Subject: Driverless ceiling-drilling robot on a scissor lift

Hello,

We fit pipe and cable hangers on large building sites. Our crews drill thousands of anchor holes overhead, with sore shoulders and dust in their faces. We want a driverless robot on a scissor lift that drives to each point and drills the ceiling. Nobody rides on it. We would take about 10 a year.

Ceilings are 2.5 to 3.8 m high. Holes are mostly 8 mm wide and 60 mm deep, sometimes 16 mm wide, with 200 N of push on the bit. The dust must be drawn off at the hole. The tool flange must be ISO 9409-1-50-4-M6 and carry 12 kg. The platform must also lift 150 kg of tools, extractor and spares.

Travelling straight, the machine must pass a 1,250 mm opening and fit a hoist 2.1 m long. The limit is 850 kg. Floors are level bare slabs with open edges and shafts, which it must see in time. It should drive at 0.7 m/s, and move sideways along a row of holes. Our forklift's forks are 150 x 60 mm, 850 mm between centres, and come from the side.

It has to use what we own: a 48 V, 100 Ah battery for 19-inch racks (four units high, 442 x 480 x 177 mm, 45 kg), an 800 W, 230 V hammer with a 43 mm collar, and a 1,100 W extractor with a 35 mm hose. One charge should last 4 hours with the drill running a fifth of the time.

Our own fitters must be able to change a failed joint drive or its electronics on site. We can't wait weeks for a sealed unit to come back.

Please aim for 110,000 euros to build each machine, and at most 40,000 euros for all patterns, moulds and jigs together.

Regards,
Site equipment purchasing

**Design reasoning**

**What the ceiling and the slab ask**

1. **Load cases.** They are 200 N down through the bit, 12 kg at the flange, 150 kg on the platform, and 770 + 150 = 920 kg on four wheels (2.3 kN each). At full stretch the upright bit is less than 1.4 m from the arm's foot. There, 318 N × (1.4 − 0.42) m = 312 N m tips the machine. Its weight holds it with 670 × 9.81 × 0.42 = 2,760 N m, which leaves room for the arm's own shift and a 2° tilt limit.

**Getting up to 3.8 m**

2. **Three scissor stages.** In its drilling posture the arm holds the bit tip 991 mm above the platform. The bars are 1,130 mm between end pins and open from 5° to 47.2°. Two stages would put the platform at 2.54 m and the bit at 3.53 m, so the arm would have to stretch upward for the highest ceilings and lose sideways reach. Three stages reach 3.37 m and 4.36 m.

3. **An inclined ball-screw actuator between the lowest and highest inner frames.** At 5° the platform rises 5.9 mm for each millimetre of stroke. A horizontal screw on the rolling pins would face a ratio of 34, or about 110 kN. The inclined one needs an estimated 19 kN, still to be tested, against 20 kN rated and 25 kN peak. Webs box in the cross tubes that take this force. Four rubber-tipped posts carry the lowered platform, so the screw is unloaded in travel.

4. **Steel below, aluminium above.** Each kilogram on the platform costs 58 N at the actuator, so the platform is bolted aluminium plate and channel. The bars are S355 tube, 60 × 40 × 3 mm. Their 25 mm pins are hard-chromed and run in PTFE-lined bushes, which need no grease in concrete dust.

**Moving on a slab with holes in it**

5. **Four wheels, each driven and steered ±90°.** Two fixed wheels with castors can't move sideways. Roller wheels can, but their many small bearings would run in grit. Braking at 0.1 g asks 920 × 0.981 × 0.2175 / 4 = 49 N m of each 100 N m hub drive. Turning a standing wheel takes about 0.6 × 2,256 N × 0.055 m = 74 N m. The servo's 55 N m through the 66:22 gears is rated at 150 N m, after losses.

6. **Looking ahead in each wheel's track.** A stop from 0.8 m/s takes 0.8² / (2 × 0.981) = 0.33 m, plus 80 mm to react. A sensor on each fork sees the floor 765 mm ahead of the axle. On headings that these sensors don't cover, speed is held to 0.15 m/s.

7. **A welded S235 frame.** It carries two fork pockets with 194 × 114 mm openings, 850 mm apart. The battery slides in low between them, through a side door. A bolted profile frame would save the welding jig, but the steering bearings need stiff seats in line. Those are milled after welding.

**An arm that the customer can repair**

8. **Our own six-axis arm.** A bought arm saves design work, but its sealed joints go back to the maker. Ours has six cartridges in three sizes, each with motor, reducer, brake and board. Five boards lie behind link covers, and the first comes out through a hatch under the platform.

9. **Joint torques.** Motor torque × 120 × 0.75 gives 279, 153 and 63 N m. I rate the joints at 280, 140 and 60 N m.
   - J2: 12 kg at 1.125 m takes 132 N m, and the links an estimated 100 to 140 N m. With the forearm folded back over the upper arm and the drill straight inboard, the thrust's lever is only 121 mm. At full stretch it would be 965 mm, or 193 N m, too much on top of the weights, so the robot drills with the arm folded.
   - J3: 200 N × 0.34 m = 68 N m with the drill straight inboard, but 200 N × 0.483 m = 97 N m as drawn, turned 56° from there, plus weights.
   - J4: see decision 10.
   - J5: at most 200 N × 0.195 m = 39 N m, plus the tool's weight.
   - J1 and J6 stand parallel to the thrust and take only the drill's twist.

10. **The hammer beside the wrist, turned inboard.** On the flange's axis, the thrust would load J4 with 200 N × 0.26 m = 52 N m before any weight. Set 195 mm inboard, the lever falls to 65 mm and the thrust's share to 13 N m. With weights and some freedom to turn, I estimate 43 to 60 N m. Outboard, the thrust alone would take 91 N m, so the controller forbids it.

11. **Cables.** Two power wires and a data pair run through the 10 mm bore of the joints. The 35 mm hose can't, so it hangs outside with the drill's cord. Scissor cables lie on top of the bars, with a loop at each pin.

**Making ten a year within 40,000 euros of tooling**

- Frame, covers and forks: laser-cut sheet, bent and welded, with sawn tube. No dies are needed. Sheet parts keep to plain bends.
- Scissor frames: welded first, then bored in line, because welding moves the holes.
- Arm links: A356 sand castings with 5 mm walls. Milling five hollow curved links from solid wastes most of the block, and die-casting tools can't be spread over ten sets. Each link has one core and flat faces for milling.
- Arm covers, dust shroud and gear cases: printed in PA12 powder, which saves a mould for each.
- Cartridge housings: turned aluminium, with all bores cut in one chucking.
- Pins and axles: bar, turned or sawn, then ground and chromed. Steering gears: turned and hobbed.
- Bought: reducers, frameless motors, bearings, brakes, hub drives, steering servos, actuator, sensors and controllers.

**Order of assembly and service**

1. Weld the frame, mill the steering seats, coat it, and set the rivet nuts.
2. Fit the electrics, slide in the battery, and screw on the bumpers.
3. With the frame on stands, fit steering bearings and motors, gears, forks and wheels.
4. Screw on the deck rails with their rest posts. Stack the scissors from the bottom, pin in the actuator, and fit the platform with its extractor.
5. Build the cartridges on the bench, then join the links from the base upward.
6. Fit the tool, lay cables and hose, then fit side doors, hoods and rear door.
7. Test the stops, proof-load the lift, and calibrate camera and bit.

For work under the raised platform, two props slip over the rear rest posts. Without power, a lever behind the right door lets the lift down.

**Check against the brief**

The model that follows still lacks the changes asked for below. It can't be released without the floor sensors and the skirt.

- Ceilings 2.5 to 3.8 m: met; the bit tip travels from 2.17 to 4.36 m in the drilling posture.
- 200 N thrust: to be tested, and only with the arm folded; J4's estimate reaches its full 60 N m, even inboard. The loads of J3 and J4 must be worked out for each angle of the drill, and angles beyond their ratings barred.
- 12 kg on the ISO flange: flange met, with four M6 on a 50 mm circle, a 31.5 mm recess and a 6 mm pin; full load at full stretch to be tested.
- 150 kg on the platform: to be tested; the estimate uses 19 of 20 kN.
- Bits to 16 mm: met by the shroud's 18 mm hole.
- Dust drawn off at the hole: met by geometry, to be tested. A bellows 28 mm long would end 103 mm below the tip of the 8 mm bit, and leave a gap of 43 mm at 60 mm depth. Ours is 141 mm long and ends 10 mm above the tip, so it touches the ceiling before the bit does. At full depth it is pressed to 71 mm. It must stay soft, because its push adds to J4's load: I allow 5 N, or 5 N × 0.065 m = 0.3 N m. This push is to be tested, and so is whether the extractor's pull draws the folds in against the bit. Bits of any width may be up to 189 mm long, like this one; those over 199 mm would stand out of the bellows.
- 1,250 mm opening: met, 1,102 mm with the wheels straight. Turned sideways, the tyres span 1,277 mm.
- 2.1 m hoist: met, 1,862 mm.
- 850 kg: to be weighed. The budget is 670 kg, and the parts may add up to about 770 kg. With the platform's 150 kg that makes 920 kg. Does the limit include this load? If so, at least 70 kg must come off before the hoist.
- 0.7 m/s and sideways travel: met, 0.8 m/s.
- Edges and shafts seen in time: met by geometry when driving straight or sideways, about 410 mm to stop against 765 mm seen; to be tested on site. Missed for the first 765 mm after the wheels turn to a new heading, as the sensors look past that floor: each fork also needs one that looks down close ahead of its tyre, and that stretch must be driven at 0.15 m/s. Missed on other headings, where a wheel can meet floor that no sensor has seen. Each fork therefore needs a third floor sensor, behind its wheel, that stops it short of an edge. Once its sight past the wheel well is worked out, those headings are to be tested too, at 0.15 m/s.
- Forks, battery, hammer and extractor: met. The pockets clear the 150 × 60 mm forks, and a bay of 446 × 193 mm the battery. The clamp is 43 mm, the hose 35 mm, and the 3 kW inverter feeds 1.9 kW.
- 4 hours: to be tested. The battery gives 1.2 kW on average. Drilling takes 0.42 kW and the 24 V supply at most 0.48 kW, which leaves 0.3 kW for the drives.
- Repair on site: met for access; the time is to be tested.
- Cost and tooling: not costed. Before release, parts and labour must be priced against 110,000 euros, and patterns and jigs against 40,000. Sheet, sawn stock, sand casting and printing serve both aims.

Still open: the wheels have no suspension, so an uneven slab can unload one. How uneven are your slabs? From that I must work out whether the frame twists enough, or two wheels need a rocking axle. The scissors are open, so the lift comes down only while a key is held. Whoever holds it may miss a hand on the far side, so a folding skirt must close them, and open for the props and J1's hatch; its folded height and weight are to be worked out. The arm assumes short hollow reducers; catalogue units of these ratings may be a third longer, which would change the links, so they must be chosen before the patterns are made.

design.py (build123d, millimetres) builds the pieces and their assembly, and ends with product, the parts list, where each made piece names the folder of its shop programs. Its other words: bodies: what moves as one, the first standing still; joins: how the copies of a body hold; joints: a tree, each at 0 in the pose drawn; stops: copies that meet at the end of a range; loops: pins that close a linkage; couples: gears, screws, belts and cables; rolls: how it runs on the floor; cables: drawn only; order: each copy with the way it comes from, and how far; show: about six seconds of the product at work; along: threaded on before the wire is fixed; carries: the load of its use; yearly: how many are made in a year; spec: the ratings, loads, sizes and flows of such a product; drives: what moves each axis; tools: tool points with their payload. Part 1 of 6:

FILE: design.py
"""Ceiling drilling robot: a chassis on four steered wheels, a three-stage scissor lift, and a six-axis arm with a rotary hammer. The console end, at -x, is the front."""

import math
from contextlib import contextmanager
from functools import cache
from types import SimpleNamespace as Sizes

from build123d import *


# Body
HALF_WIDTH, HALF_LENGTH = 510, 890
CORNER_X, CORNER_Y = 797, 440  # where the corner chamfer leaves the side and meets the end
BELLY, DECK, HOOD_TOP = 156, 785, 885
SKIN, PLATE, BEND = 2, 3, 3  # covers, load-bearing sheet, inside radius of their bends
INSIDE = HALF_WIDTH - SKIN
HOOD_X, SEAM_X, SKIRT = 685, 532, 541  # inner wall of a hood, seam in the side, lower edge of the covers
TOWER_Y, TOWER_X = 348, 835  # the corner panels turn in beside console and rear door
BELLY_X, ARCH_X, ARCH_Z, ARCH_R = 282, 330, 490, 115
DOOR_X, DOOR_LOW, DOOR_HIGH, DOOR_GAP = 292, 200, 730, 2
HINGE_ZS, HINGE_LONG, HINGE_LEAF, HINGE_T, KNUCKLE, HINGE_HOLE, HINGE_PITCH = (246, 464, 682), 55, 28, 3, 8, 18, 26
DOOR_RIB, DOOR_RIB_LONG, DOOR_RIB_ZS = 20, 550, (300, 630)
DOOR_SWING = 163  # the open door meets the fork pocket
LATCH_X, LATCH_Z, LATCH_LONG, TONGUE, TONGUE_T, BUTTON_HOLE = 240, 502, 120, 60, 3, 22.5
REAR_DOOR_X, REAR_DOOR_LOW, REAR_DOOR_RIM, REAR_SWING = 832, 543, 20, 190
REAR_HINGE_YS, REAR_LATCH_Y, REAR_LATCH_Z = (-270, -90, 90, 270), -285, 586
VENT_X, VENT_Z, VENT_D, VENT_PITCH, VENT_SLOT = 650, 640, 160, 12, 5
FAN, FAN_T, FAN_PITCH, GRILLE_T = 120, 25, 105, 14
STOP_Z, CHEVRON_W, CHEVRON_RISE, CHEVRON_T, CHEVRON_PITCH, CHEVRON_FROM = 700, 60, 16, 9, 19, 62
HOOD_SCREW_XS, HOOD_SCREW_ZS = (545, 748), (552, 732)
TAB_XS, TAB_W, TAB_H, TAB_T = (515, 775), 30, 22, 4  # they tie the bumper's top to the body
BLANK_W, BLANK_LOW, BLANK_HIGH = 170, 564, 701  # behind the vent slots that the filter leaves bare
DOOR_SQUEEZE = 0.3  # of the seal in the gap round a side door
STIFFENER_Z, STIFFENER_LONG, STIFFENER_T, STIFFENER_YS = 576, 510, 6, (-240, -80, 80, 240)
PULL_Z, PULL_W, PULL_H, DOOR_PLUG_AT, DOOR_PLUG_D = 740, 100, 28, (-157, 697), 20  # in the rear door
CONSOLE_X, CONSOLE_W, CONSOLE_LOW, CONSOLE_HIGH, CONSOLE_TILT, CONSOLE_DEEP = 908, 610, 560, 862, 8, 40
SCREEN_AT, SCREEN_W, SCREEN_H, SCREEN_RIM = (-110, -10), 330, 240, 15
KEYS = [(x, y) for x in (150, 220) for y in (-70, 0, 70)]
SPARE_KEYS, SPARE_KEY_D, CONSOLE_HINGE_X, CONSOLE_HINGE_YS = [(150, -120), (220, -120)], 12, 876, (-275, 0, 275)
CONSOLE_SCREW_AT = (848, 570)  # the console hangs on its hinges, and a screw on each side shuts it from within
LIDAR_AT, KEYBOARD_AT, RECEIVER_AT, REMOTE_AT, REAR_LIDAR_AT = (-792, 0), (-780, 205), (-750, 410), (-765, -305), (750, 0)
BOX_POSTS, BOX_POST_H = [(-110, 126), (-180, -141), (-20, -141)], 40  # three screws round the screen hold the plate of the hood's box
BUMPER_W, BUMPER_H, BUMPER_X, BUMPER_Z = 40, 50, 500, 515
BUMPER_GAP, BUMPER_SLIDE, SHIM = 3, 2.5, 20  # a bumper stands this clear of frame and covers; shims and slots take up what its weldment strays

# Frame
TUBE, WALL = 40, 3  # the frame is 40 mm tube of several depths
POCKET_X, POCKET_W, POCKET_H, POCKET_Z, POCKET_LONG = 425, 200, 120, 642, 1056
SILL_H, SILL_LONG, BEAM_Y, DECK_X = 80, 1580, 332, 683
SILL_Y, SILL_Z = INSIDE - TUBE / 2, DECK - PLATE - SILL_H / 2
POST_X = POCKET_X - POCKET_W / 2 - TUBE / 2
WHEEL_DECK, WHEEL_DECK_T, WHEEL_DECK_X = 514, 8, 485
BAY = WHEEL_DECK + WHEEL_DECK_T  # floor of the end bays
UPSTAND_T, UPSTAND_H, UPSTAND_LONG, BUMPER_SCREW_XS, BUMPER_SCREW_Z = 5, 40, 260, (595, 725), 529
END_BEAM_LONG, SHELF, SHELF_Y, SHELF_RIM, DECK_HOLE = 640, 400, 484, 30, 132
DECK_LIP, DECK_SEAL_W, FOAM_T = 20, 12, 3  # both ends of the deck are bent up, and each hood presses a foam strip on them by a third
BAY_CABLES_AT, BAY_CABLE_HOLE = (768, 0), 30
KEEL_W, KEEL_H, KEEL_Z, KEEL_END = 100, 50, 230, 850
LEG_X, LEG_DEEP, FOOT_Z, FOOT_LONG = 886, 80, 93, 85
LEG_WINDOWS = ((368, 66, 46), (270, 66, 70))  # height of the middle, width, height
FLOOR_SENSOR_X, FLOOR_SENSOR_Z, FLOOR_SENSOR_PITCH, SIDE_FOOT_W = 838, 132, 25, 120
LENS_OUT, LENS_D = 21, 12  # a floor sensor looks down, this far from its foot
OBSTACLE_X, OBSTACLE_ZS = 866, (278, 368)
EARTH_AT, PLATFORM_EARTH_AT = (230, -350), (250, 150)  # on the shelf and on the platform
FLOOR_CABLE_HOLE = 12
# Sealed entries in the deck: middle, hole, and for each cable its diameter and its place from that middle
ENTRIES = {"Deck grommet": ((-440, -130), 50, [(14, -8, 8), (6, -8, -9), (4, 12, -7), (4, 12, 0), (4, 12, 7)]),
           "Feed grommet": ((-650, -140), 40, [(13, -5, -4), (6, 8, 8)]),
           "Mains grommet": ((-650, 140), 40, [(10, 0, 0), (6, -9, 9), (6, 9, -9)])}
RACK, RUNNER_X, RUNNER_LIP, RUNNER_PLAY, RACK_POST_W, RACK_POST_T = 204, 180, 20, 2, 30, 5  # the battery slides in just over the door's sill
RACK_OPENING, RACK_SPAN, RACK_PITCH, RACK_PANEL, RACK_SLOT = 451, 465.1, 101.6, 482.6, 10  # IEC 60297, 19 inch, four units high
RELEASE_AT, RELEASE_PITCH, DRIVER_HOLE = (150, 410), 64, 16  # the lift's release lever; holes in the shelf for a straight driver
# Electrical units: middle x, y, seat z, length, width, height, screw
UNITS = {"Battery": (0, 150, RACK, 442, 480, 177, 6),
         "Inverter": (0, -300, BELLY + PLATE, 360, 200, 110, 6),
         "Computer": (-120, 20, SHELF, 220, 160, 70, 5),
         "Lift driver": (140, 20, SHELF, 150, 100, 45, 5),
         "Arm controller": (-20, -300, SHELF, 400, 260, 180, 5),
         "Power box": (-90, 298, SHELF, 300, 200, 130, 5),
         "Safety controller": (170, 310, SHELF, 110, 100, 90, 5),
         "Tilt sensor": (150, -105, SHELF, 70, 60, 30, 5),
         "Hood box": (-110, 55, 0, 130, 70, 30, 4),  # from the middle of the console
         "Bay module": (620, 0, BAY, 110, 140, 45, 5),
         "Wheel driver": (650, 190, BAY, 150, 100, 45, 5)}
UNIT_EAR, UNIT_EAR_T, UNIT_RIM = 20, 3, 15  # under each unit, all but a rim is open to the air

# Wheel units
WHEEL_X, WHEEL_Y, TYRE_D, TYRE_W = 625, 421, 435, 110
RIM_D = 296  # the lathe swings 300
AXLE = TYRE_D / 2
FORK_T, FORK_TOP, FORK_LEG_Y, FORK_BACK, FORK_LOW = 10, 472, 68, 70, 140
GUARD_X, GUARD_OUT, GUARD_IN, GUARD_BACK, GUARD_LIP, GUARD_ARC = 186, 69, 150, 45, 345, 198
GUARD_WINDOW = (0, 425, 84, 56)  # y and z of its middle, width, height
HUB_PILOT, HUB_PCD, DRUM_D, RIM_PCD, RIM_SEAT, RIM_WEB, HUB_FACE, HUB_CAP_D, BOND = 60, 100, 224, 244, 25, 20, 152, 90, 0.1
FORK_LEAD_HOLE, FORK_LEAD_DROP, HUB_LEAD, SENSOR_LEAD, SENSOR_LEAD_X = 20, 15, 10, 4, 14
TRACK_SENSOR_AT, TRACK_SENSOR_DIP, TRACK_SENSOR = (150, 431), 35, (44, 36, 80)  # behind the guard's window; it sees the floor 765 ahead of the axle
SLEW_BORE, SLEW_OD, SLEW_W, SLEW_PITCH, SLEW_ROLLER, SLEW_SEAT = 80, 165, 22, 124, 8.8, 1.5
SLEW_SCREWS, SLEW_PCI, SLEW_PCO, SLEW_SINK, SLEW_PLAY = 10, 97, 148, 5.4, 0.15
MODULE, GEAR_TEETH, PINION_TEETH, GEAR_FOOT, GEAR_W, GEAR_HUB, BACKLASH, STEER_BORE = 2.5, 66, 22, 5, 18, 2 + SLEW_SEAT, 0.15, 60  # the teeth run from GEAR_FOOT to GEAR_W
STEER_CENTRES = MODULE * (GEAR_TEETH + PINION_TEETH) / 2
SERVO_PILOT, SERVO_PCD, SERVO_FLANGE, SERVO_LONG, SERVO_SHAFT, KEY = 50, 70, 8, 195, 14, 5
PINION_W, PINION_LONG, PINION_HUB, PINION_Z, PINION_SET = 13, 26, 32, FORK_TOP + 6, 19.5
GEAR_CASE_GAP, GEAR_CASE_PLAY, GEAR_CASE_T, GEAR_CASE_SCREWS = 2.5, 1.5, 1.5, [(x, side * y) for x, y in ((-75, 62), (STEER_CENTRES, 44)) for side in (-1, 1)]
STEER_RANGE = 90

# Lift
BAR, BAR_W, BAR_H, BAR_END = 1130, 40, 60, 30  # between the end pins, width, depth, beyond a pin
PIVOT_X, PIVOT_Z, STAGE = -585, 830, 320  # the fixed pin on the deck, height of one stage as it stands
LOW_ANGLE = 5  # of the bars, with the platform on its rests
BAR_ANGLE = math.degrees(math.asin(STAGE / BAR))
SPAN = math.sqrt(BAR ** 2 - STAGE ** 2)
OUTER_Y, INNER_Y = 290, 246  # middles of the bars
TIE_INSET = 100  # the second cross tube, from the end pin
BOSS_D, PIN, PIN_END, PIN_PLAY, PIVOT_LEAD, PIN_FILLET = 40, 25, 20, 0.08, 0.4, 1
CHROME = 0.02  # hard chrome on every pin takes up half of that play
BUSH_D, BUSH_LONG, BUSH_FLANGE, BUSH_FLANGE_T, BUSH_TIGHT = 28, 21.5, 35, 1.5, 0.06  # ISO 3547 in an H7 bore, drawn with the bore that it has once pressed in
BOSS_PROUD = 2  # lifts a bush's flange off the weld
LOCK, DIMPLE, DIMPLE_DEEP = 6, 6.5, 2  # a set screw enters a dimple at each end of a shaft, so that it turns in its bushes only
WASHER_D, WASHER_T, PIN_THREAD, DRAW = 36, 4, 18, 0.5  # a centre pin ends DRAW short of the bar that its end washer clamps
HEAD_PLAY = 0.5  # under a centre pin's head, for what the welded frames stray in width
LUG_INSET, LUG_DROP, LUG_T, EYE_W, WEB_Z = 190, 70, 12, 40, 22
RAM_D, RAM_TUBE, RAM_TUBE_END, RAM_CLOSED, RAM_STROKE, RAM_MOTOR, RAM_MOTOR_Y = 40, 76, 755, 800, 550, 90, 88  # on the rests, 6 of its stroke are still spare
LUG = [(-585, -30), (-544.7, -30), (-544.7, 25), (-485.3, 25), (-485.3, -30), (-444.7, -30), (-444.7, 25), (-425, 25), (-345, -45, 20), (-345, -100, 30), (-490, -100, 20), (-585, -45)]  # under and between the two cross tubes
PLUG_T = 1.5
TRACK_Y, TRACK_W, TRACK_T, TRACK_FROM, TRACK_TO, ROLLER_W, ROLLER_PLAY = 314, 40, 5, 140, 590, 22, 0.2
STRIP_W, STRIP_T, STRIP_LONG = 26, 2, 440  # a roller runs on a strip, and clears the channel's other flange by as much
PIVOT_LUG_T = 15
PROP, PROP_WALL, PROP_LONG, PROP_AT, CLIP_XS, CLIP_T = 40, 2, 1200, (45, 377), (-460, 610), 1.5  # slipped over the rear rest posts, two tubes bear the platform for service; they lie inside the rails
RAIL_W, RAIL_H, RAIL_Y, RAIL_LONG, SLOT, SLOT_LIP = 45, 90, 422.5, 1320, 10, 3  # 45 x 90 profile with 10 mm slots
BRACKET_XS, BRACKET_W, BRACKET_T, BRACKET_FOOT, NUT_PITCH, FOOT_PITCH, FOOT_HOLE = (-610, -180, 180, 610), 90, 5, 50, 64, 50, 37
REST_XS, REST, REST_PLATE_T, REST_TOP, BUFFER_D, BUFFER_H = (-378, 342), 35, 6, 1064, 30, 20  # the loaded platform squeezes the buffers by 3.5
WIRE_SENSOR_X, PENDANT_X, PENDANT_W, PENDANT_H = 490, -540, 210, 105
TOP_SWITCH_AT, SWITCH_PITCH, SWITCH_H, SWITCH_RANGE = (186, 130), 14, 7, 8  # one sees the lowest cross tube arrive, one on a rest post sees the platform touch its buffers
PERCH, PERCH_T, PERCH_SCREW, PERCH_AT = 30, 4, 19, (17, -10)  # the angle that the latter lies on, face up

# Platform, from the height of its pins
TOP_PIN = PIVOT_Z + 3 * STAGE
PLATFORM_X, PLATFORM_LONG, PLATFORM_WIDE, EDGE_H, EDGE_T, TOP_T = -8, 1320, 1080, 100, 8, 5
PLATFORM = TOP_PIN + EDGE_H / 2
CHANNEL_Y, CHANNEL_W, CHANNEL_H, CHANNEL_T, TOP_ROLLER_Y = 457, 65, 90, 10, 410
CHANNEL_SCREW_YS, CHANNEL_TOP_Y = (398, 445), 440
SPACER_XS, SPACER_PITCH = (-365, -18, 335), 52
ANGLE, ANGLE_T, ANGLE_LONG, ANGLE_HOLE, EDGE_SCREW_PITCH = 60, 8, 80, 38, 52
CLEAT_Y, CLEAT_T, CLEAT_W = 130, 20, 30
TOP_SCREW_XS, ARM_PLATE_SCREW_XS = (-250, 50, 250, 600), (-545, -450, -355)
ARM_PLATE_X, ARM_PLATE_W, ARM_PLATE_T, ARM_HATCH, ARM_LEAD_Y, PLATFORM_CABLE_HOLE = -477, 290, 20, 80, 21, 50
SADDLE_XS, SADDLE_W, SADDLE_H, SADDLE_T, SADDLE_PITCH = (-330, -160, 10, 180), 38, 15, 3, 58  # they keep the cables under the platform 17 above the top axle
HANGER_Y, HANGER_T, HANGER_W, HANGER_PITCH, HANGER_DROP = 285, 30, 70, 48, 30
MAST_AT, MAST, MAST_H, MAST_FOOT, MAST_PITCH, FEELER_Z, FEELER_PITCH = (530, 478), 50, 500, 110, 84, 514, 24
FEELER_PLATE_H, FEELER_PLATE_T, FEELER_DROP = 90, 5, 34  # its screws in the mast lie this far under the switch's
EXTRACTOR_AT, EXTRACTOR_D, EXTRACTOR_FOOT, EXTRACTOR_SEAM, EXTRACTOR_H = (470, -270), 340, 290, 265, 455
TOOL_BOX = (440, 86, PLATFORM, 270, 290, 255, 5)
BEACON_AT, BEACON_D, BEACON_H = (232, 200), 60, 272

# Arm
ARM_X, SHOULDER_H, BASE_D, BASE_FOOT, BASE_FOOT_T, BASE_PCD = -452, 235, 140, 204, 14, 180
BASE_TURN, FEED_END = 45, 32  # J1's cartridge is turned so that its terminals lie over the feed, whose jacket ends this far under the board
UPPER_ARM, FOREARM, WRIST_OFFSET, FLANGE_H = 625, 340, 260, 160
ROOT_OFFSET, CROSS_OVER, ELBOW_OFFSET = 125, 191, 62  # along J2: root of the upper arm from J1, its top back from its root, forearm from J1
TURN, LEAN, DROOP, TOOL_TURN = 22, 45, 19, 78
CAST_WALL, CORE_FILLET, COVER_WALL, COVER_GAP, SEAM = 5, 2.5, 3, 0.3, 1
# Joint cartridges: z = 0 is the seat in the link, the output looks along +z
SIZE_32 = Sizes(n=32, flange=132, flange_t=14, pcd=120, m=5, bolt=25, housing=100, body=92, deep=26.5, out=97, out_pcd=72, out_m=6, way=50, wave=44, stator=85, gap=63, rotor=51, stack=30, end=5.5, brake=80, wire=2.6, ratio=120)
SIZE_25 = Sizes(n=25, flange=108, flange_t=12, pcd=98, m=4, bolt=20, housing=86, body=78, deep=21.5, out=76, out_pcd=57, out_m=5, way=40, wave=36, stator=70, gap=51, rotor=40, stack=25, end=5, brake=70, wire=2.1, ratio=120)
SIZE_20 = Sizes(n=20, flange=80, flange_t=10, pcd=73, m=3, bolt=20, housing=66, body=62, deep=20, out=56, out_pcd=41, out_m=4, way=30, wave=30, stator=60, gap=43, rotor=33, stack=14, end=4.5, brake=58, wire=1.8, ratio=120)
HOUSING_FLANGE, REAR_WALL, BRAKE_T, SEAT_T, BOARD_D, BOARD_T, BOARD_PCD, BOARD_HOLE = 4, 9, 14, 6, 58, 1.6, 50, 15
BOARD_ANGLES, SEAT_BORE, SEAT_RIM, SEAT_LOBE, SEAT_FILLET, SEAT_LAP, LAP_PLAY = (70, 180, 290), 38, 2, 11, 4.5, 5, 0.15  # the board lies on a rim and three lobes of a cup, which leads its heat to the housing
SHIELD_T, SHIELD_HUB, BEARING_LIP = 2.5, 38, 1.5  # the shield holds the rotor's front bearing
SHAFT_D, SHAFT_BORE, BEARING_D, BEARING_W, LINER_D, LINER_BORE, LINER_PLAY = 20, 15, 32, 7, 12, 10, 0.02
STEADY_D, STEADY_W = 18, 4  # a bearing 6701 in the end of the rotor shaft centres the liner
RING_D, RING_BORE, RING_T, RING_GAP, POLE_PAIRS, POLE = 29, 15, 2.5, 1.5, 32, 1.28  # two like encoder discs, one on either side of the board, each against the shoulder of a hub
MOTOR_HUB_D, MOTOR_HUB_FLOOR, MOTOR_HUB_LAP = 24, 1.5, 4  # hub and disc pass through the brake
OUTPUT_HUB_D, OUTPUT_HUB_H, OUTPUT_HUB_MOUTH, OUTPUT_HUB_SET, LINER_FLAT = 19, 10, 2, 6, 0.2  # heights from the board's top; the hub comes off with one set screw
LEADS_PCD, LEADS_STEP, NOTCH_ANGLE, NOTCH_W, NOTCH_R = 48, 25, 50, 10, 3.5  # the motor's leads pass brake and board outside, in a notch of housing and seat
BRAKE_ANGLE, BRAKE_PCD, BRAKE_NOTCH_ANGLE, BRAKE_NOTCH_H, LIGHT_ANGLE, LIGHT_PCD = 160, 49.6, 148, 12, 166, 36.6  # sockets on the board's top, and the way of the brake's lead
BUS_ANGLES, BUS_PCD, BUS_H = (263, 227.5, 199), 42.6, 7  # terminals of plus and minus and the CAN plug, and their height
BUS_WIRES, BUS_OUT, BUS_IN = ((3.4, -1.2, 2.8), (3.4, -1.8, -0.6), (2.5, -1, -3.6)), 14, 17.5  # diameter of each and its place in the liner; heights at which they cross the comb
COMB_ANGLE, COMB_BORE, COMB_D, COMB_H, COMB_GRIP, COMB_POST, COMB_POST_H, COMB_ARM, SPACER_D = 245, 21, 27, 18.5, 0.2, 7.4, 10, 3.5, 4.5
FACE_GAP, RECESS, LINK_FLANGE, MOUTH_RING, SEAL_W, DOWEL, SLIP, BEARING_TIGHT = 0.6, 3, 13, 20, 3.5, 4, 0.04, 0.012
CASE_DOWEL = 3  # at each flange a pilot centres, one diamond pin clocks, and the screws' grip takes the torque
DIAMOND_PINS = {3: (6, 10), 4: (7, 5), 6: (6, 8)}  # for each diameter, the lengths of shank and head; the shank slips into its reamed hole with retaining compound
PILOT_PLAY = 0.08  # of a housing in its link, and of the shield in the housing
BOLTS, OUTPUT_ANGLE, DOWEL_ANGLE = 8, 22.5, 45  # screws in each circle of a joint; where the first on its output stands, and the dowel
for size in (SIZE_32, SIZE_25, SIZE_20):
    size.top = HOUSING_FLANGE + size.flange_t  # front face of the reducer
    size.rear = HOUSING_FLANGE - size.deep  # its rear face
    size.front = size.rear - BEARING_LIP - BEARING_W  # the shoulder under the front bearing
    size.seat = size.front - 1 - size.stack  # the shoulder under the stator
    size.floor = size.seat - size.end - 2
    size.back = size.floor - REAR_WALL
    size.board = size.back - BRAKE_T - SEAT_T
    size.spigot = min(size.stator + 2, size.housing - 4)  # the board's seat laps over it
    size.thread = size.bolt - size.top + size.m + 2.5  # depth of the threads in the link
    size.leads = size.stator - 13  # circle on which the motor's leads leave the winding
    size.face = size.top + FACE_GAP  # face of the link that is driven
# A link comes in along x and bends in its xy plane. Each row is one oval section: a point on either outline, and half its width across.
# mouth: x, y and direction of the face that the next joint sits in. covers: x, y and direction of each seat, and half the pitch of its screws.
# plugs: screws that close the core's vents, one on either side; for each the even row that it lies on, and its angle round that row.
SHOULDER = Sizes(driven=SIZE_32, holds=SIZE_32, mouth=(0, 78, 90), covers=[(12, -16, -46, 56.5)], plugs=[], rows=[
    (-94, 70, -94, -70, 70), (-85, 70, -50, -70, 70), (-77, 70, -5, -70, 70), (-73, 71, 30, -64, 70), (-72, 72, 52, -52, 70), (-71, 73, 64, -30, 70), (-70, 75, 70, 5, 70), (-70, 77, 70, 45, 70), (-70, 78, 70, 78, 70)])
UPPER = Sizes(driven=SIZE_32, holds=SIZE_25, mouth=(-119, UPPER_ARM, 0), covers=[(22, -10, -36, 52), (-207, 635, 139, 44)], plugs=[(4, 55), (14, 150)], rows=[
    (-46, 70, -46, -70, 70), (-43, 70, -15, -70, 70), (-40, 72, 22, -61, 69), (-39, 75, 50, -36, 68), (-39, 81, 64, 8, 66), (-42, 95, 63, 65, 63), (-60, 135, 42, 150, 56), (-102, 203, -8, 238, 48), (-155, 295, -72, 330, 43),
    (-200, 390, -116, 415, 43), (-230, 476, -136, 489, 47), (-249, 545, -139, 537, 53), (-257, 606, -135, 558, 57), (-246, 663, -131, 564, 58), (-203, 682, -127, 566, 58), (-160, 683, -123, 567, 58), (-119, 683, -119, 567, 58)])
ELBOW = Sizes(driven=SIZE_25, holds=SIZE_20, mouth=(0, 145, 90), covers=[(11, -9, -40, 42)], plugs=[], rows=[
    (-55, 58, -55, -58, 58), (-52, 58, -25, -58, 58), (-50, 59, 10, -54, 57), (-48, 61, 39, -31, 55), (-47, 66, 52, 10, 52), (-46, 82, 50, 58, 49), (-45, 112, 46, 107, 46), (-45, 145, 45, 145, 45)])
FORE = Sizes(driven=SIZE_20, holds=SIZE_20, mouth=(0, 115, 90), covers=[(0, 0, -45, 33.5)], plugs=[(5, 40), (18, 60)], rows=[
    (-110, 45, -110, -45, 45), (-85, 45, -65, -45, 45), (-65, 47, -18, -43, 45), (-52, 54, 23, -25, 45), (-46, 67, 42, 18, 45), (-45, 88, 45, 68, 45), (-45, 115, 45, 115, 45)])
WRIST = Sizes(driven=SIZE_20, holds=SIZE_20, mouth=(0, 131, 90), covers=[(0, -4, -45, 31.5)], plugs=[(19, 105), (19, 160)], rows=[
    (-144, 45, -144, -45, 45), (-100, 45, -85, -45, 45), (-68, 45, -25, -45, 44), (-53, 49, 12, -39, 43), (-46, 55, 33, -19, 42), (-41, 68, 40, 25, 41), (-40, 95, 40, 80, 40), (-40, 131, 40, 131, 40)])
PLUG_SINK, PLUG_LOW, UPPER_SEAMS, SEAM_DEEP = 7.2, 0.24, (17, 33), 0.6  # the upper arm's two seams are cast in, each on an even row
NECK_D, SLEEVE_D, LIGHT_W, LIGHT_FROM, LIGHTS, LIGHT_WINDOW, SLEEVE_SCREW = 80, 90, 44, 48, 8, (14, 38), 24
LIGHT_HOLE = 7  # for the lead
NECK_X = ELBOW.mouth[1] + SEAM - FOREARM  # the forearm's face at J4
COVER_BOSS, COVER_BOSS_H, COVER_SEAT, COVER_SINK, COVER_LEDGE = 11, 14, 4, 8, 1
GASKET_IN, GASKET_DEEP, COVER_RIM = 0.3, 2, 1.2  # a foam strip lies in a groove of each cover, this far out on its seat, and is squeezed by a third

# Tool, from the face of the flange; +x points to the drill
ISO_PCD, ISO_RECESS, ISO_PIN, ISO_D = 50, 31.5, 6, 63  # ISO 9409-1-50-4-M6
FLANGE_SINK, FLANGE_SINK_DEEP = 7.8, 4.4  # for the flange's M4 heads; 0.85 of wall stays to the recess
TOOL_PLATE_T, CARRIER_T, DAMPER_D, DAMPER_H = 10, 15, 25, 20
DAMPERS = [(x, side * y) for x, y in ((-28, 38), (135, 24)) for side in (-1, 1)]
DRILL_X, COLLAR_D, CHUCK_D, CHUCK_TOP, BIT_D, BIT_TIP = 195, 43, 40, 92, 8, 245
CARRIER_Z = TOOL_PLATE_T + DAMPER_H
SUCTION_AT, HOSE_D, SHROUD_Z, SHROUD_H, SHROUD_D = (140, 66), 35, 94, 18, 64
BIT_HOLE, CHUCK_WINDOW = 18, (42, 38)  # for anchor bits to 16; a window on each side lets the fingers at the chuck's sleeve
BELLOWS_LEAD, BELLOWS_FOLDS = 10, 16  # the bellows ends this far past the bit's tip, and touches the ceiling first
HEEL_Z, CORD_Y, CARRIER_Y = -145, -50, 52  # underside of the hammer's grip, where its cord leaves, edge of the carrier
STAY_W, STAY_T, STAY_TOE, STAY_PITCH, PAD_T, PAD_SQUEEZE = 30, 4, -20, 16, 3, 0.5  # a stay under the grip takes the thrust
CUFF_D, CUFF_LOW, CUFF_TIE_ZS = 44, -100, (-25, -80)
CAMERA_AT, CAMERA_PITCH, KNOB_AT = (81, 108), 50, (117, 132)  # the camera's screws

X, Y, Z = Vector(1, 0, 0), Vector(0, 1, 0), Vector(0, 0, 1)
BOTH = (-1, 1)
PITCH = {3: 0.5, 4: 0.7, 5: 0.8, 6: 1, 8: 1.25, 10: 1.5, 22: 1.5}
CLEAR = {3: 3.4, 4: 4.5, 5: 5.5, 6: 6.6, 8: 9, 10: 11}
HEAD = {3: 5.5, 4: 7, 5: 8.5, 6: 10, 8: 13, 10: 16}
RIVET_NUTS = {4: (6, 8.7, 2), 5: (7, 9.8, 3), 6: (9, 11.2, 3)}  # hole, length as set, sheet
UP = (Align.CENTER, Align.CENTER, Align.MIN)
CUT = Mode.SUBTRACT


# Features

def facing(point, way, across=None):
    return Location(Plane(origin=Vector(point), z_dir=way, x_dir=across))


def spot(frame, point):
    return (frame * Location(Vector(point))).position


def aim(frame, way):
    return spot(frame, way) - frame.position


def ring_of(pcd, count, z=0, start=0, at=(0, 0)):
    turns = [math.radians(start + 360 * k / count) for k in range(count)]
    return [(at[0] + pcd / 2 * math.cos(a), at[1] + pcd / 2 * math.sin(a), z) for a in turns]


def outline(points):
    """A face through corners (x, y) or (x, y, radius)."""
    corners = [Vector(p[0], p[1]) for p in points]
    stops = []
    for k, (c, p) in enumerate(zip(corners, points)):
        if len(p) < 3 or not p[2]:
            stops.append([c])
            continue
        a, b = (corners[k - 1] - c).normalized(), (corners[(k + 1) % len(corners)] - c).normalized()
        half = math.radians(a.get_angle(b)) / 2
        stops.append([c + a * (p[2] / math.tan(half)), c + (a + b).normalized() * (p[2] / math.sin(half) - p[2]), c + b * (p[2] / math.tan(half))])
    edges = []
    for here, there in zip(stops, stops[1:] + stops[:1]):
        if len(here) == 3:
            edges.append(Edge.make_three_point_arc(*here))
        if (there[0] - here[-1]).length > 1e-6:
            edges.append(Edge.make_line(here[-1], there[0]))
    return Face(Wire(edges))


def beside(points, by):
    """The same open line, moved to its left."""
    corners = [Vector(p[0], p[1]) for p in points]
    lefts = [Z.cross((b - a).normalized()) for a, b in zip(corners, corners[1:])]
    moved = [c + (a + b) * (by / (1 + a.dot(b))) for c, a, b in zip(corners, lefts[:1] + lefts, lefts + lefts[-1:])]
    return [(p.X, p.Y) for p in moved]


def bent(points, t, r=BEND):
    """The section of a bent sheet that lies to the left of a line; a third number is that bend's own inside radius."""
    right, left = [p[:2] for p in points], beside(points, t)
    for k in range(1, len(points) - 1):
        a, b, c = (Vector(*p[:2]) for p in points[k - 1:k + 2])
        inner, turns_left = points[k][2] if len(points[k]) > 2 else r, (b - a).cross(c - b).Z > 0
        right[k], left[k] = (*right[k], inner + t * turns_left), (*left[k], inner + t * (not turns_left))
    return outline(right + left[::-1])


def oblong(w, h, r=0, at=(0, 0)):
    return outline([(at[0] + i * w / 2, at[1] + j * h / 2, r) for i, j in ((-1, -1), (1, -1), (1, 1), (-1, 1))])


def slot(long, wide, at=(0, 0), angle=0):
    return Pos(*at) * Rot(0, 0, angle) * oblong(long, wide, wide / 2)


def disc(d, at=(0, 0)):
    return Pos(*at) * Face(Wire.make_circle(d / 2))


def hexagon(across):
    return outline([p[:2] for p in ring_of(across / math.cos(math.pi / 6), 6)])


def grid(xs, ys, zs):
    return [(x, y, z) for x in xs for y in ys for z in zs]


def pair(pitch, middle=0):
    return middle - pitch / 2, middle + pitch / 2


def box_section(w, h, wall=WALL):
    return Face(oblong(w, h, 1.5 * wall).outer_wire(), [oblong(w - 2 * wall, h - 2 * wall, 0.5 * wall).outer_wire()])


def push(sketch, axis, start, end, mode=Mode.ADD):
    """Extrudes a sketch along X (drawn in y, z), Y (drawn in x, z) or Z (drawn in x, y)."""
    plane = Plane.YZ if axis == X else Plane.XZ if axis == Y else Plane.XY
    extrude(Pos(axis * start) * (plane * sketch), amount=end - start, dir=axis, mode=mode)


def block(x0, x1, y0, y1, z0, z1, r=0, mode=Mode.ADD):
    push(oblong(abs(x1 - x0), abs(y1 - y0), r, ((x0 + x1) / 2, (y0 + y1) / 2)), Z, z0, z1, mode)


def turn(profile, frame=Location(), mode=Mode.ADD):
    """Revolves corners (radius, z) about the frame's z."""
    revolve(frame * (Plane.XZ * outline(profile)), Axis(frame.position, aim(frame, Z)), mode=mode)


def sleeve(d, bore, z0, z1, lead=0):
    """The profile of a plain ring or rod, with a lead-in on its edges."""
    inner = [(bore / 2 + lead, z1), (bore / 2, z1 - lead), (bore / 2, z0 + lead), (bore / 2 + lead, z0)] if bore else [(0, z1), (0, z0)]
    return [(d / 2 - lead, z0), (d / 2, z0 + lead), (d / 2, z1 - lead), (d / 2 - lead, z1), *inner]


def rods(points, way, d, length, mode=Mode.ADD):
    with Locations(*[facing(p, way) for p in points]):
        Cylinder(d / 2, length, align=UP, mode=mode)


def drill(points, way, d, depth):
    rods(points, way, d, depth, CUT)


def tap(points, way, m, depth):
    """Blind threads, drilled three pitches deeper."""
    drill(points, way, m, depth)
    drill(points, way, round(m - PITCH[m] + 0.04, 1), depth + 3 * PITCH[m])


def countersink(points, way, m, depth):
    """For ISO 10642 heads."""
    drill(points, way, CLEAR[m], depth)
    with Locations(*[facing(p, way) for p in points]):
        Cone(1.12 * m, m / 2, 0.62 * m, align=UP, mode=CUT)


def nut_holes(points, way, m):
    """For rivet nuts whose small heads lie flush."""
    hole, _, sheet = RIVET_NUTS[m]
    drill(points, way, hole, sheet)
    with Locations(*[facing(p, way) for p in points]):
        Cone(hole / 2 + 0.5, hole / 2, 0.5, align=UP, mode=CUT)


def threads(points, way, m, depth, male=False):
    return [{"male": male, "d": m, "pitch": PITCH[m], "from": list(p), "to": list(Vector(p) + way * depth)} for p in points]


def involute(teeth):
    """Spur teeth of 20 degrees, one of them on +x."""
    pitch, pressure = MODULE * teeth / 2, math.radians(20)
    base, root, tip = pitch * math.cos(pressure), pitch - 1.25 * MODULE, pitch + MODULE
    roll = lambda r: math.tan(a := math.acos(min(base / r, 1))) - a
    half = lambda r: (math.pi * MODULE / 2 - BACKLASH) / (2 * pitch) + roll(pitch) - roll(r)
    polar = lambda r, a: Vector(r * math.cos(a), r * math.sin(a))
    radii, step, edges = [max(base, root) + (tip - max(base, root)) * (k / 4) ** 1.5 for k in range(5)], 2 * math.pi / teeth, []
    for a in (k * step for k in range(teeth)):
        for side in BOTH:
            edges.append(Edge.make_spline([polar(r, a + side * half(r)) for r in radii]))
            if base > root:
                edges.append(Edge.make_line(polar(root, a + side * half(root)), polar(base, a + side * half(root))))
        edges.append(Edge.make_three_point_arc(polar(tip, a - half(tip)), polar(tip, a), polar(tip, a + half(tip))))
        edges.append(Edge.make_three_point_arc(polar(root, a + half(root)), polar(root, a + step / 2), polar(root, a + step - half(root))))
    return Face(Wire(edges))


def even(rows):
    """Rows at even steps, on fair curves that follow the given ones and never overshoot them."""
    steps = [max(math.dist(a[:2], b[:2]), math.dist(a[2:4], b[2:4])) for a, b in zip(rows, rows[1:])]
    rates = [[(v - u) / h for u, v in zip(a, b)] for a, b, h in zip(rows, rows[1:], steps)]
    slopes = [rates[0], *([2 * p * q / (p + q) if p * q > 0 else 0 for p, q in zip(a, b)] for a, b in zip(rates, rates[1:])), rates[-1]]
    out, count = [], max(round(sum(steps) / 20), 24)
    for i in range(count):
        s, k = i * sum(steps) / (count - 1), 0
        while k < len(steps) - 1 and s > steps[k]:
            s, k = s - steps[k], k + 1
        t, h = s / steps[k], steps[k]
        out.append([(1 + 2 * t) * (1 - t) ** 2 * a + t * (1 - t) ** 2 * h * p + t * t * (3 - 2 * t) * b + t * t * (t - 1) * h * q for a, b, p, q in zip(rows[k], rows[k + 1], slopes[k], slopes[k + 1])])
    for _ in range(2):
        out = [out[0], *([(p + 2 * q + r) / 4 for p, q, r in zip(*three)] for three in zip(out, out[1:], out[2:])), out[-1]]
    return out


def flowing(rows, wall=0):
    """The smooth solid through a link's rows, or with a wall the room inside it."""
    rows, wires = even(rows), []
    for k, row in enumerate(rows):
        before, after = rows[max(k - 1, 0)], rows[min(k + 1, len(rows) - 1)]
        a, b = Vector(*row[:2]), Vector(*row[2:4])
        if k in (0, len(rows) - 1):
            in_a, in_b = (b - a).normalized(), (a - b).normalized()
        else:
            in_a, in_b = (Vector(after[i] - before[i], after[i + 1] - before[i + 1]).normalized().cross(Z) * way for i, way in ((0, 1), (2, -1)))
        a, b = a + in_a * wall, b + in_b * wall
        middle, along, across = (a + b) / 2, (a - b) / 2, Z * (row[4] - wall)
        point = lambda t: middle + along * math.cos(t) + across * math.sin(t)
        way = lambda t: across * math.cos(t) - along * math.sin(t)
        thirds = [[(3 * third + j) * 2 * math.pi / 9 for j in range(4)] for third in range(3)]
        wires.append(Wire([Edge.make_spline([point(t) for t in turns], [way(t) for t in turns], parameters=turns, scale=False) for turns in thirds]))
    return Solid.make_loft(wires)


# Standard parts

SOCKET = {3: 2.5, 4: 3, 5: 4, 6: 5, 8: 6}
BUTTON_HEAD = {4: (7.6, 2.2), 5: (9.5, 2.75), 6: (10.5, 3.3), 8: (14, 4.4)}


def shank(m, length, top=0):
    return [(0, -length), (0.38 * m, -length), (m / 2, 0.12 * m - length), (m / 2, top)]


def make_cap_screw(m, length):
    with BuildPart() as screw:
        turn([*shank(m, length), (HEAD[m] / 2, 0), (HEAD[m] / 2, 0.9 * m), (HEAD[m] / 2 - 0.08 * m, m), (0, m)])
        push(hexagon(SOCKET[m]), Z, 0.45 * m, m, CUT)
    return screw.part


def make_button_screw(m, length):
    d, h = BUTTON_HEAD[m]
    with BuildPart() as screw:
        turn([*shank(m, length), (d / 2, 0), (d / 2, 0.15 * h), (0.45 * d, 0.4 * h), (0.2 * d, h), (0, h)])
        push(hexagon(0.5 * m), Z, 0.4 * h, h, CUT)
    return screw.part


def make_countersunk_screw(m, length):
    with BuildPart() as screw:
        turn([*shank(m, length, -0.62 * m), (1.12 * m, 0), (0, 0)])
        push(hexagon(0.6 * m), Z, -0.45 * m, 0, CUT)
    return screw.part


def make_set_screw(m, length):
    with BuildPart() as screw:
        turn([*shank(m, length), (0, 0)])
        push(hexagon(0.5 * m), Z, -0.6 * m, 0, CUT)
    return screw.part


def make_dowel(d, length):
    with BuildPart() as pin:
        turn(sleeve(d, 0, 0, length, d / 10))
    return pin.part


def make_diamond_pin(d):
    """Its shank lies below z = 0. The head bears on two lands along y, and leaves room along x."""
    (long, head), r, lead = DIAMOND_PINS[d], (d - SLIP) / 2, d / 10
    with BuildPart() as pin:
        turn([(0, -long), (r - lead, -long), (r, lead - long), (r, head - 2 * lead), (r - lead, head), (0, head)])
        for side in BOTH:
            push(outline([(side * x, y) for x, y in ((d / 3, 0), (d / 10, r), (d, r), (d, -r), (d / 10, -r))]), Z, 0, head, CUT)
    return pin.part


def plain_ring(d, bore, z0, z1, lead=0):
    with BuildPart() as ring:
        turn(sleeve(d, bore, z0, z1, lead))
    return ring.part


WASHERS = {4: (12, 1), 5: (10, 1), 6: (12, 1.6)}  # ISO 7093 for M4, ISO 7089 for the others


def make_washer(m):
    d, t = WASHERS[m]
    return plain_ring(d, m + (0.4 if m > 5 else 0.3), 0, t)


def make_shim():
    """Its slot opens to -y."""
    with BuildPart() as shim:
        push(oblong(SHIM, SHIM, 2), Z, 0, BUMPER_GAP)
        push(slot(SHIM + CLEAR[6], CLEAR[6], (0, -SHIM / 2), 90), Z, 0, BUMPER_GAP, CUT)
    return shim.part


def make_rivet_nut(m):
    """As set, with its collar behind the sheet."""
    hole, long, sheet = RIVET_NUTS[m]
    r, neck = hole / 2, 0.57 * m
    with BuildPart() as nut:
        turn([(neck, 0), (r + 0.5, 0), (r, -0.5), (r, -sheet), (1.35 * r, -sheet), (1.35 * r, -sheet - 1), (r, -sheet - 1), (r, -long), (m / 2, -long), (m / 2, -4.2), (neck, -4.2)])
    return nut.part


def make_lock_nut(m):
    across, steel, high = {5: (8, 4.7, 6.2), 6: (10, 5.2, 7)}[m]
    with BuildPart() as nut:
        push(hexagon(across), Z, 0, steel)
        turn([(0, steel), (0.47 * across, steel), (0.4 * across, high), (0, high)])
        drill([(0, 0, 0)], Z, m, high)
    return nut.part


def make_earth_lug():
    """Its wire leaves along +x."""
    with BuildPart() as lug:
        turn(sleeve(9.5, 5.3, 0, 0.8))
        block(4, 8, -1.7, 1.7, 0, 0.8)
        rods([(7.3, 0, 2.5)], X, 4.9, 10.5)
    return lug.part


def make_ring_nut():
    return plain_ring(29, 22, 0, 6, 0.5)


def make_tube_plug(w, h):
    with BuildPart() as plug:
        push(oblong(w, h, 1.5 * WALL), Z, 0, PLUG_T)
        push(box_section(w - 2 * WALL, h - 2 * WALL, 2), Z, -8, 0)
    return plug.part


def make_grommet(d, wall):
    with BuildPart() as grommet:
        turn([(d / 2 - 3, 2), (d / 2 + 3, 2, 1), (d / 2 + 3, 0), (d / 2, 0), (d / 2, -wall), (d / 2 + 0.8, -wall), (d / 2, -wall - 2), (d / 2 - 3, -wall - 2)])
    return grommet.part


def closed_grommet(d, wall, leads):
    """Closed by a skin, but for the cables."""
    with BuildPart() as grommet:
        add(make_grommet(d, wall))
        rods([(0, 0, -wall - 2)], Z, d - 2, 2)
        for lead, x, y in leads:
            drill([(x, y, -wall - 2)], Z, lead, 2)
    return grommet.part


def make_hatch_grommet():
    return closed_grommet(ARM_HATCH, TOP_T, [(ENTRIES["Feed grommet"][2][0][0], 0, ARM_LEAD_Y)])


def make_entry(name):
    return closed_grommet(ENTRIES[name][1], PLATE, ENTRIES[name][2])


def make_lead_bush(hole, length, bore=4):
    """Soft, and a little larger than its hole."""
    return plain_ring(1.03 * hole, bore, -length, 0, 0.4)


def unit_holes(unit, z=0):
    return grid(pair(unit[3] + UNIT_EAR), pair(unit[4] - 2 * UNIT_EAR), [z])


def make_unit(name):
    """A cased electrical unit on two ears, with cooling ribs."""
    long, wide, high = UNITS[name][3:6]
    with BuildPart() as case:
        block(-long / 2, long / 2, -wide / 2, wide / 2, 0, high, 4)
        block(-long / 2 - UNIT_EAR, long / 2 + UNIT_EAR, 8 - wide / 2, wide / 2 - 8, 0, UNIT_EAR_T, 4)
        drill(unit_holes(UNITS[name]), Z, CLEAR[UNITS[name][6]], UNIT_EAR_T)
        for k in range(-3, 4):
            block(k * long / 8 - 3, k * long / 8 + 3, 10 - wide / 2, wide / 2 - 10, high - 5, high, mode=CUT)
    return case.part


RACK_Y = UNITS["Battery"][1] + UNITS["Battery"][4] / 2  # the battery's front, and the face of its posts
RACK_ZS = pair(RACK_PITCH, RACK + UNITS["Battery"][5] / 2)


def make_battery():
    """A rack module, with ears and two handles on its front."""
    long, wide, high = UNITS["Battery"][3:6]
    with BuildPart() as case:
        push(oblong(long, high, 3, (0, high / 2)), Y, -wide / 2, wide / 2)
        push(oblong(RACK_PANEL, high, 4, (0, high / 2)), Y, wide / 2, wide / 2 + UNIT_EAR_T)
        for x, _, z in grid(pair(RACK_SPAN), [0], pair(RACK_PITCH, high / 2)):
            push(slot(RACK_SLOT, CLEAR[6], (x, z)), Y, wide / 2, wide / 2 + UNIT_EAR_T, CUT)
        for x in pair(long - 40):
            push(oblong(50, 120, 14, (wide / 2 + 15, high / 2)), X, x - 5, x + 5)
            push(oblong(27, 100, 6, (wide / 2 + UNIT_EAR_T + 13.5, high / 2)), X, x - 5, x + 5, CUT)
    return case.part


RELEASE_HOLES = grid(pair(RELEASE_PITCH), [0], [0])


def make_release_lever():
    """Its grip looks along +y, and the Bowden cable leaves upward."""
    with BuildPart() as lever:
        push(oblong(RELEASE_PITCH + 16, 30, 4), Z, 0, UNIT_EAR_T)
        push(oblong(30, 30, 4), Z, 0, 60)
        rods([(0, 0, 60)], Z, 10, 15)
        push(outline([(10, 30), (66, 50, 5), (64, 62, 5), (10, 48)]), X, -8, 8)
        drill(RELEASE_HOLES, Z, CLEAR[5], UNIT_EAR_T)
    return lever.part


# Frame

POST_LOW = BELLY + PLATE * math.sqrt(2) + POST_X - BELLY_X  # where a door post's axis meets the floor's sloping rim
WELL_X, SILL_LOW, POCKET_LOW = POCKET_X - POCKET_W / 2, DECK - PLATE - SILL_H, POCKET_Z - POCKET_H / 2
CORNER = [(CORNER_X, HALF_WIDTH), (HALF_LENGTH, CORNER_Y)]
CORNER_ANGLE = math.degrees(math.atan2(HALF_WIDTH - CORNER_Y, HALF_LENGTH - CORNER_X))
PLAN = [(BUMPER_X, -HALF_WIDTH), *((x, -y) for x, y in CORNER), *CORNER[::-1], (BUMPER_X, HALF_WIDTH)]  # one end of the body, from above
FOOT_Y = RAIL_Y + RAIL_W / 2 + FOOT_HOLE
BRACKET_FEET = [x for middle in BRACKET_XS for x in pair(FOOT_PITCH, middle)]
HINGE_SCREW_ZS = [z for middle in HINGE_ZS for z in pair(HINGE_PITCH, middle)]
HINGE_X = DOOR_X + DOOR_GAP / 2
END_BEAM_X = REAR_DOOR_X - SKIN - TUBE / 2
LEG_W = KEEL_W + 2 * PLATE
SIDE_FOOT_Y, SIDE_LEAD_X = HALF_WIDTH - 10 - FOOT_LONG / 2, SIDE_FOOT_W / 2 - 18


def tube(w, h, length):
    push(box_section(w, h), X, -length / 2, length / 2)


def plain_tube(w, h, length):
    with BuildPart() as piece:
        tube(w, h, length)
    return piece.part


def make_fork_pocket():
    return plain_tube(POCKET_W, POCKET_H, POCKET_LONG)


def make_beam():
    return plain_tube(TUBE, SILL_H, 2 * DECK_X)


def make_cross_tube():
    return plain_tube(TUBE, POCKET_LOW - BAY, 2 * INSIDE)


def make_end_post():
    return plain_tube(TUBE, TUBE, SILL_LOW - BAY)


def make_end_beam():
    return plain_tube(TUBE, TUBE, END_BEAM_LONG)


def make_keel():
    return plain_tube(KEEL_W, KEEL_H, KEEL_END - WELL_X - SKIN)


def make_sill():
    with BuildPart() as sill:
        tube(TUBE, SILL_H, SILL_LONG)
        drill(grid(BRACKET_FEET, [FOOT_Y - SILL_Y], [SILL_H / 2]), -Z, 14, WALL)  # room for the nuts in the deck
        nut_holes(grid([side * x for side in BOTH for x in HOOD_SCREW_XS], [TUBE / 2], [HOOD_SCREW_ZS[1] - SILL_Z]), -Y, 5)
    return sill.part

def make_door_post():
    """Its foot is mitred to stand on the floor's sloping rim."""
    high = SILL_LOW - POST_LOW
    with BuildPart() as post:
        push(box_section(TUBE, TUBE), Z, -TUBE, high)
        push(outline([(-TUBE, -TUBE), (TUBE, -TUBE), (TUBE, TUBE)]), Y, -TUBE, TUBE, CUT)
        for side in BOTH:
            drill(grid([HINGE_X + HINGE_HOLE - POST_X], [side * TUBE / 2], [z - POST_LOW for z in HINGE_SCREW_ZS]), -Y * side, 10, WALL)  # room for the nuts in the side panel
    return post.part


def unit_feet(*names):
    return [(UNITS[name][0] + x, UNITS[name][1] + y, 0) for name in names for x, y, _ in unit_holes(UNITS[name])]


def unit_window(name, side=1):
    x, y, _, long, wide = UNITS[name][:5]
    return oblong(long - 2 * UNIT_RIM, wide - 2 * UNIT_RIM, 10, (x, side * y))


def slew_holes(pcd, z=0, at=(0, 0)):
    return ring_of(pcd, SLEW_SCREWS, z, 180 / SLEW_SCREWS, at)


def make_wheel_deck():
    edge = beside([(WHEEL_DECK_X, -HALF_WIDTH), *PLAN[1:-1], (WHEEL_DECK_X, HALF_WIDTH)], SKIN)
    with BuildPart() as deck:
        push(outline(edge), Z, 0, WHEEL_DECK_T)
        for side in BOTH:
            y = side * WHEEL_Y
            drill([(WHEEL_X, y, 0)], Z, DECK_HOLE, WHEEL_DECK_T)
            drill([(WHEEL_X, y, 0)], Z, SLEW_OD + SLEW_PLAY, SLEW_SEAT)  # seat and pilot of the steering bearing
            drill([(WHEEL_X + STEER_CENTRES, y, 0)], Z, SERVO_PILOT, WHEEL_DECK_T)
            drill(slew_holes(SLEW_PCO, 0, (WHEEL_X, y)) + ring_of(SERVO_PCD, 4, 0, 45, (WHEEL_X + STEER_CENTRES, y)), Z, 5, WHEEL_DECK_T)
            drill([(WHEEL_X + u, y + v, 0) for u, v in GEAR_CASE_SCREWS], Z, 5, WHEEL_DECK_T)
            drill([(x, side * y, 0) for x, y, _ in unit_feet("Wheel driver")], Z, 5, WHEEL_DECK_T)
            push(unit_window("Wheel driver", side), Z, 0, WHEEL_DECK_T, CUT)
        drill(unit_feet("Bay module"), Z, 5, WHEEL_DECK_T)
        push(unit_window("Bay module"), Z, 0, WHEEL_DECK_T, CUT)
        drill([(*BAY_CABLES_AT, 0)], Z, BAY_CABLE_HOLE, WHEEL_DECK_T)
    return deck.part


def make_upstand():
    middle = sum(BUMPER_SCREW_XS) / 2
    with BuildPart() as bar:
        block(-UPSTAND_LONG / 2, UPSTAND_LONG / 2, 0, UPSTAND_H, 0, UPSTAND_T)
        for x in BUMPER_SCREW_XS:
            push(slot(CLEAR[6] + 2 * BUMPER_SLIDE, CLEAR[6], (x - middle, BUMPER_SCREW_Z - BAY)), Z, 0, UPSTAND_T, CUT)
        drill(grid([side * (x - middle) for side in BOTH for x in HOOD_SCREW_XS], [HOOD_SCREW_ZS[0] - BAY], [0]), Z, 5, UPSTAND_T)  # alike at both ends, so that it serves either side
    return bar.part


SWITCH_HOLES = grid(pair(SWITCH_PITCH), [0], [0])


def make_deck():
    with BuildPart() as deck:
        push(bent([(-DECK_X, PLATE + DECK_LIP), (-DECK_X, 0), (DECK_X, 0), (DECK_X, PLATE + DECK_LIP)], PLATE), Y, -INSIDE, INSIDE)
        nut_holes(grid(BRACKET_FEET, (-FOOT_Y, FOOT_Y), [PLATE]), -Z, 6)
        for at, hole, _ in ENTRIES.values():
            drill([(*at, 0)], Z, hole, PLATE)
        drill(shifted(SWITCH_HOLES, TOP_SWITCH_AT), Z, 3, PLATE)
    return deck.part


def make_deck_seal():
    """As sold; the hood's wall presses into it."""
    with BuildPart() as seal:
        block(0, FOAM_T, 0.5 - INSIDE, INSIDE - 0.5, -DECK_SEAL_W, 0)
    return seal.part


def make_floor():
    rise = WELL_X - BELLY_X
    with BuildPart() as floor:
        push(bent([(-WELL_X, rise), (-BELLY_X, 0), (BELLY_X, 0), (WELL_X, rise)], PLATE), Y, -INSIDE, INSIDE)
        nut_holes(shifted(unit_feet("Inverter"), (0, 0), PLATE), -Z, 6)
        drill([(side * SIDE_LEAD_X, side * SIDE_FOOT_Y, 0) for side in BOTH], Z, FLOOR_CABLE_HOLE, PLATE)
    return floor.part


def make_shelf():
    half = POST_X - TUBE / 2
    with BuildPart() as shelf:
        push(bent([(half, -SHELF_RIM), (half, 0), (-half, 0), (-half, -SHELF_RIM)], PLATE), Y, -SHELF_Y, SHELF_Y)
        for name in (name for name, unit in UNITS.items() if unit[2] == SHELF):
            nut_holes(unit_feet(name), -Z, 5)
            push(unit_window(name), Z, -PLATE, 0, CUT)
        nut_holes([(*EARTH_AT, 0), *shifted(RELEASE_HOLES, RELEASE_AT)], -Z, 5)
        drill([p for p in unit_feet("Inverter") if p[0] > 0], -Z, DRIVER_HOLE, PLATE)  # the other two screws lie under a window
    return shelf.part


def make_battery_runner():
    edge, wide = UNITS["Battery"][3] / 2 + RUNNER_PLAY, UNITS["Battery"][4] - RACK_POST_T
    with BuildPart() as runner:
        push(bent([(edge, RACK + RUNNER_LIP), (edge, RACK), (RUNNER_X, RACK), (RUNNER_X, BELLY + PLATE)], SKIN, SKIN), Y, *pair(wide))
    return runner.part


def make_rack_post():
    """x = 0 is its edge at the opening. Turned over, it serves the other side."""
    with BuildPart() as post:
        block(0, RACK_POST_W, BELLY + PLATE, SHELF - PLATE, *pair(RACK_POST_T))
        drill(grid([(RACK_SPAN - RACK_OPENING) / 2], RACK_ZS, [-RACK_POST_T / 2]), Z, 6, RACK_POST_T)
    return post.part


def make_well_wall():
    x, z, end = WELL_X + SKIN, ARCH_Z + SKIN, BUMPER_X - 5
    with BuildPart() as wall:
        push(bent([(x, BELLY + WELL_X - BELLY_X), (x, z, ARCH_R + SKIN), (end, z), (end, WHEEL_DECK)], SKIN), Y, -INSIDE, INSIDE)
    return wall.part


def make_side_panel():
    half = [(BELLY_X, BELLY), (ARCH_X, BELLY + ARCH_X - BELLY_X), (ARCH_X, ARCH_Z, ARCH_R), (BUMPER_X - 2, ARCH_Z), (BUMPER_X - 2, SKIRT), (SEAM_X - 1, SKIRT), (SEAM_X - 1, DECK)]
    with BuildPart() as panel:
        push(outline(half + [(-p[0], *p[1:]) for p in half[::-1]]), Z, 0, SKIN)
        push(oblong(2 * DOOR_X, DOOR_HIGH - DOOR_LOW, 2, (0, (DOOR_LOW + DOOR_HIGH) / 2)), Z, 0, SKIN, CUT)
        for side in BOTH:
            push(oblong(POCKET_W + 1, POCKET_H + 1, 5, (side * POCKET_X, POCKET_Z)), Z, 0, SKIN, CUT)
        nut_holes(grid([-HINGE_X - HINGE_HOLE], HINGE_SCREW_ZS, [SKIN]) + grid(pair(2 * TAB_XS[0]), HOOD_SCREW_ZS[:1], [SKIN]), -Z, 4)
    return panel.part


def leg_sensor_holes():
    return [(x, LEG_W / 2, FLOOR_SENSOR_Z) for x in pair(FLOOR_SENSOR_PITCH, FLOOR_SENSOR_X)] + [(OBSTACLE_X - 6, LEG_W / 2, z) for middle in OBSTACLE_ZS for z in pair(FLOOR_SENSOR_PITCH, middle)]


def make_sensor_leg():
    back, low, knee = LEG_X - LEG_DEEP, FOOT_Z + PLATE, KEEL_Z - KEEL_H / 2
    with BuildPart() as leg:
        push(bent([(back, -LEG_W / 2), (LEG_X, -LEG_W / 2), (LEG_X, LEG_W / 2), (back, LEG_W / 2)], PLATE), Z, low, WHEEL_DECK)
        block(OBSTACLE_X, LEG_X, -LEG_W, LEG_W, low, knee, mode=CUT)
        for z, w, h in LEG_WINDOWS:
            push(oblong(w, h, 3, (0, z)), X, LEG_X - PLATE, LEG_X, CUT)
        drill(leg_sensor_holes(), -Y, CLEAR[4], PLATE)
    return leg.part


def make_foot_plate():
    with BuildPart() as plate:
        push(oblong(FOOT_LONG, LEG_W + 10, 5), Z, 0, PLATE)
        push(oblong(30, 40, 5, (FLOOR_SENSOR_X - (LEG_X - LEG_DEEP + FOOT_LONG / 2 - 5), 28)), Z, 0, PLATE, CUT)
    return plate.part


def make_side_foot():
    high, half = BELLY - FOOT_Z, SIDE_FOOT_W / 2
    with BuildPart() as foot:
        push(bent([(-half, high), (-half, 0), (half, 0), (half, high)], PLATE), Y, -FOOT_LONG / 2, FOOT_LONG / 2)
        drill(grid([-half], pair(FLOOR_SENSOR_PITCH), [FLOOR_SENSOR_Z - FOOT_Z]), X, CLEAR[4], PLATE)
        push(oblong(2 * LENS_D, 40, 5, (PLATE - half + LENS_OUT + 1, 0)), Z, 0, PLATE, CUT)  # the sensor sees the floor through it
    return foot.part


SENSOR_HOLES = grid(pair(FLOOR_SENSOR_PITCH), [0], [0])


def make_sensor(long, wide, high):
    """Two threads in its foot."""
    with BuildPart() as sensor:
        block(-long / 2, long / 2, -wide / 2, wide / 2, 0, high, 3)
        drill(SENSOR_HOLES, Z, 4, 10)
    return sensor.part


def make_floor_sensor():
    with BuildPart() as sensor:
        add(make_sensor(45, 30, 30))
        drill([(0, -15, LENS_OUT)], Y, LENS_D, 1)
    return sensor.part


# Bumpers

BUMPER_LINE = beside(PLAN, SKIN - BUMPER_GAP - BUMPER_W / 2)
BUMPER_LONG = [math.dist(a, b) for a, b in zip(BUMPER_LINE, BUMPER_LINE[1:])]
BUMPER_MITRES = [0, CORNER_ANGLE / 2, 45 - CORNER_ANGLE / 2, 45 - CORNER_ANGLE / 2, CORNER_ANGLE / 2, 0]


def bumper_tube(k):
    """The k-th length, counted from the near side; the body lies to its +y."""
    start, end = (BUMPER_W * math.tan(math.radians(a)) for a in BUMPER_MITRES[k:k + 2])
    with BuildPart() as piece:
        push(box_section(BUMPER_W, BUMPER_H), X, -BUMPER_W, BUMPER_LONG[k] + BUMPER_W)
        push(outline([(-start, -BUMPER_W), (BUMPER_LONG[k] + end, -BUMPER_W), (BUMPER_LONG[k] - end, BUMPER_W), (start, BUMPER_W)]), Z, -BUMPER_H, BUMPER_H, Mode.INTERSECT)
        if k in (0, 4):
            xs = [x - BUMPER_X if k == 0 else BUMPER_LONG[k] - x + BUMPER_X for x in BUMPER_SCREW_XS]
            nut_holes(grid(xs, [BUMPER_W / 2], [BUMPER_SCREW_Z - BUMPER_Z]), -Y, 6)
    return piece.part


def make_right_bumper_side():
    return bumper_tube(0)


def make_left_bumper_side():
    return bumper_tube(4)


def make_right_bumper_corner():
    return bumper_tube(1)


def make_left_bumper_corner():
    return bumper_tube(3)


def make_bumper_end():
    return bumper_tube(2)
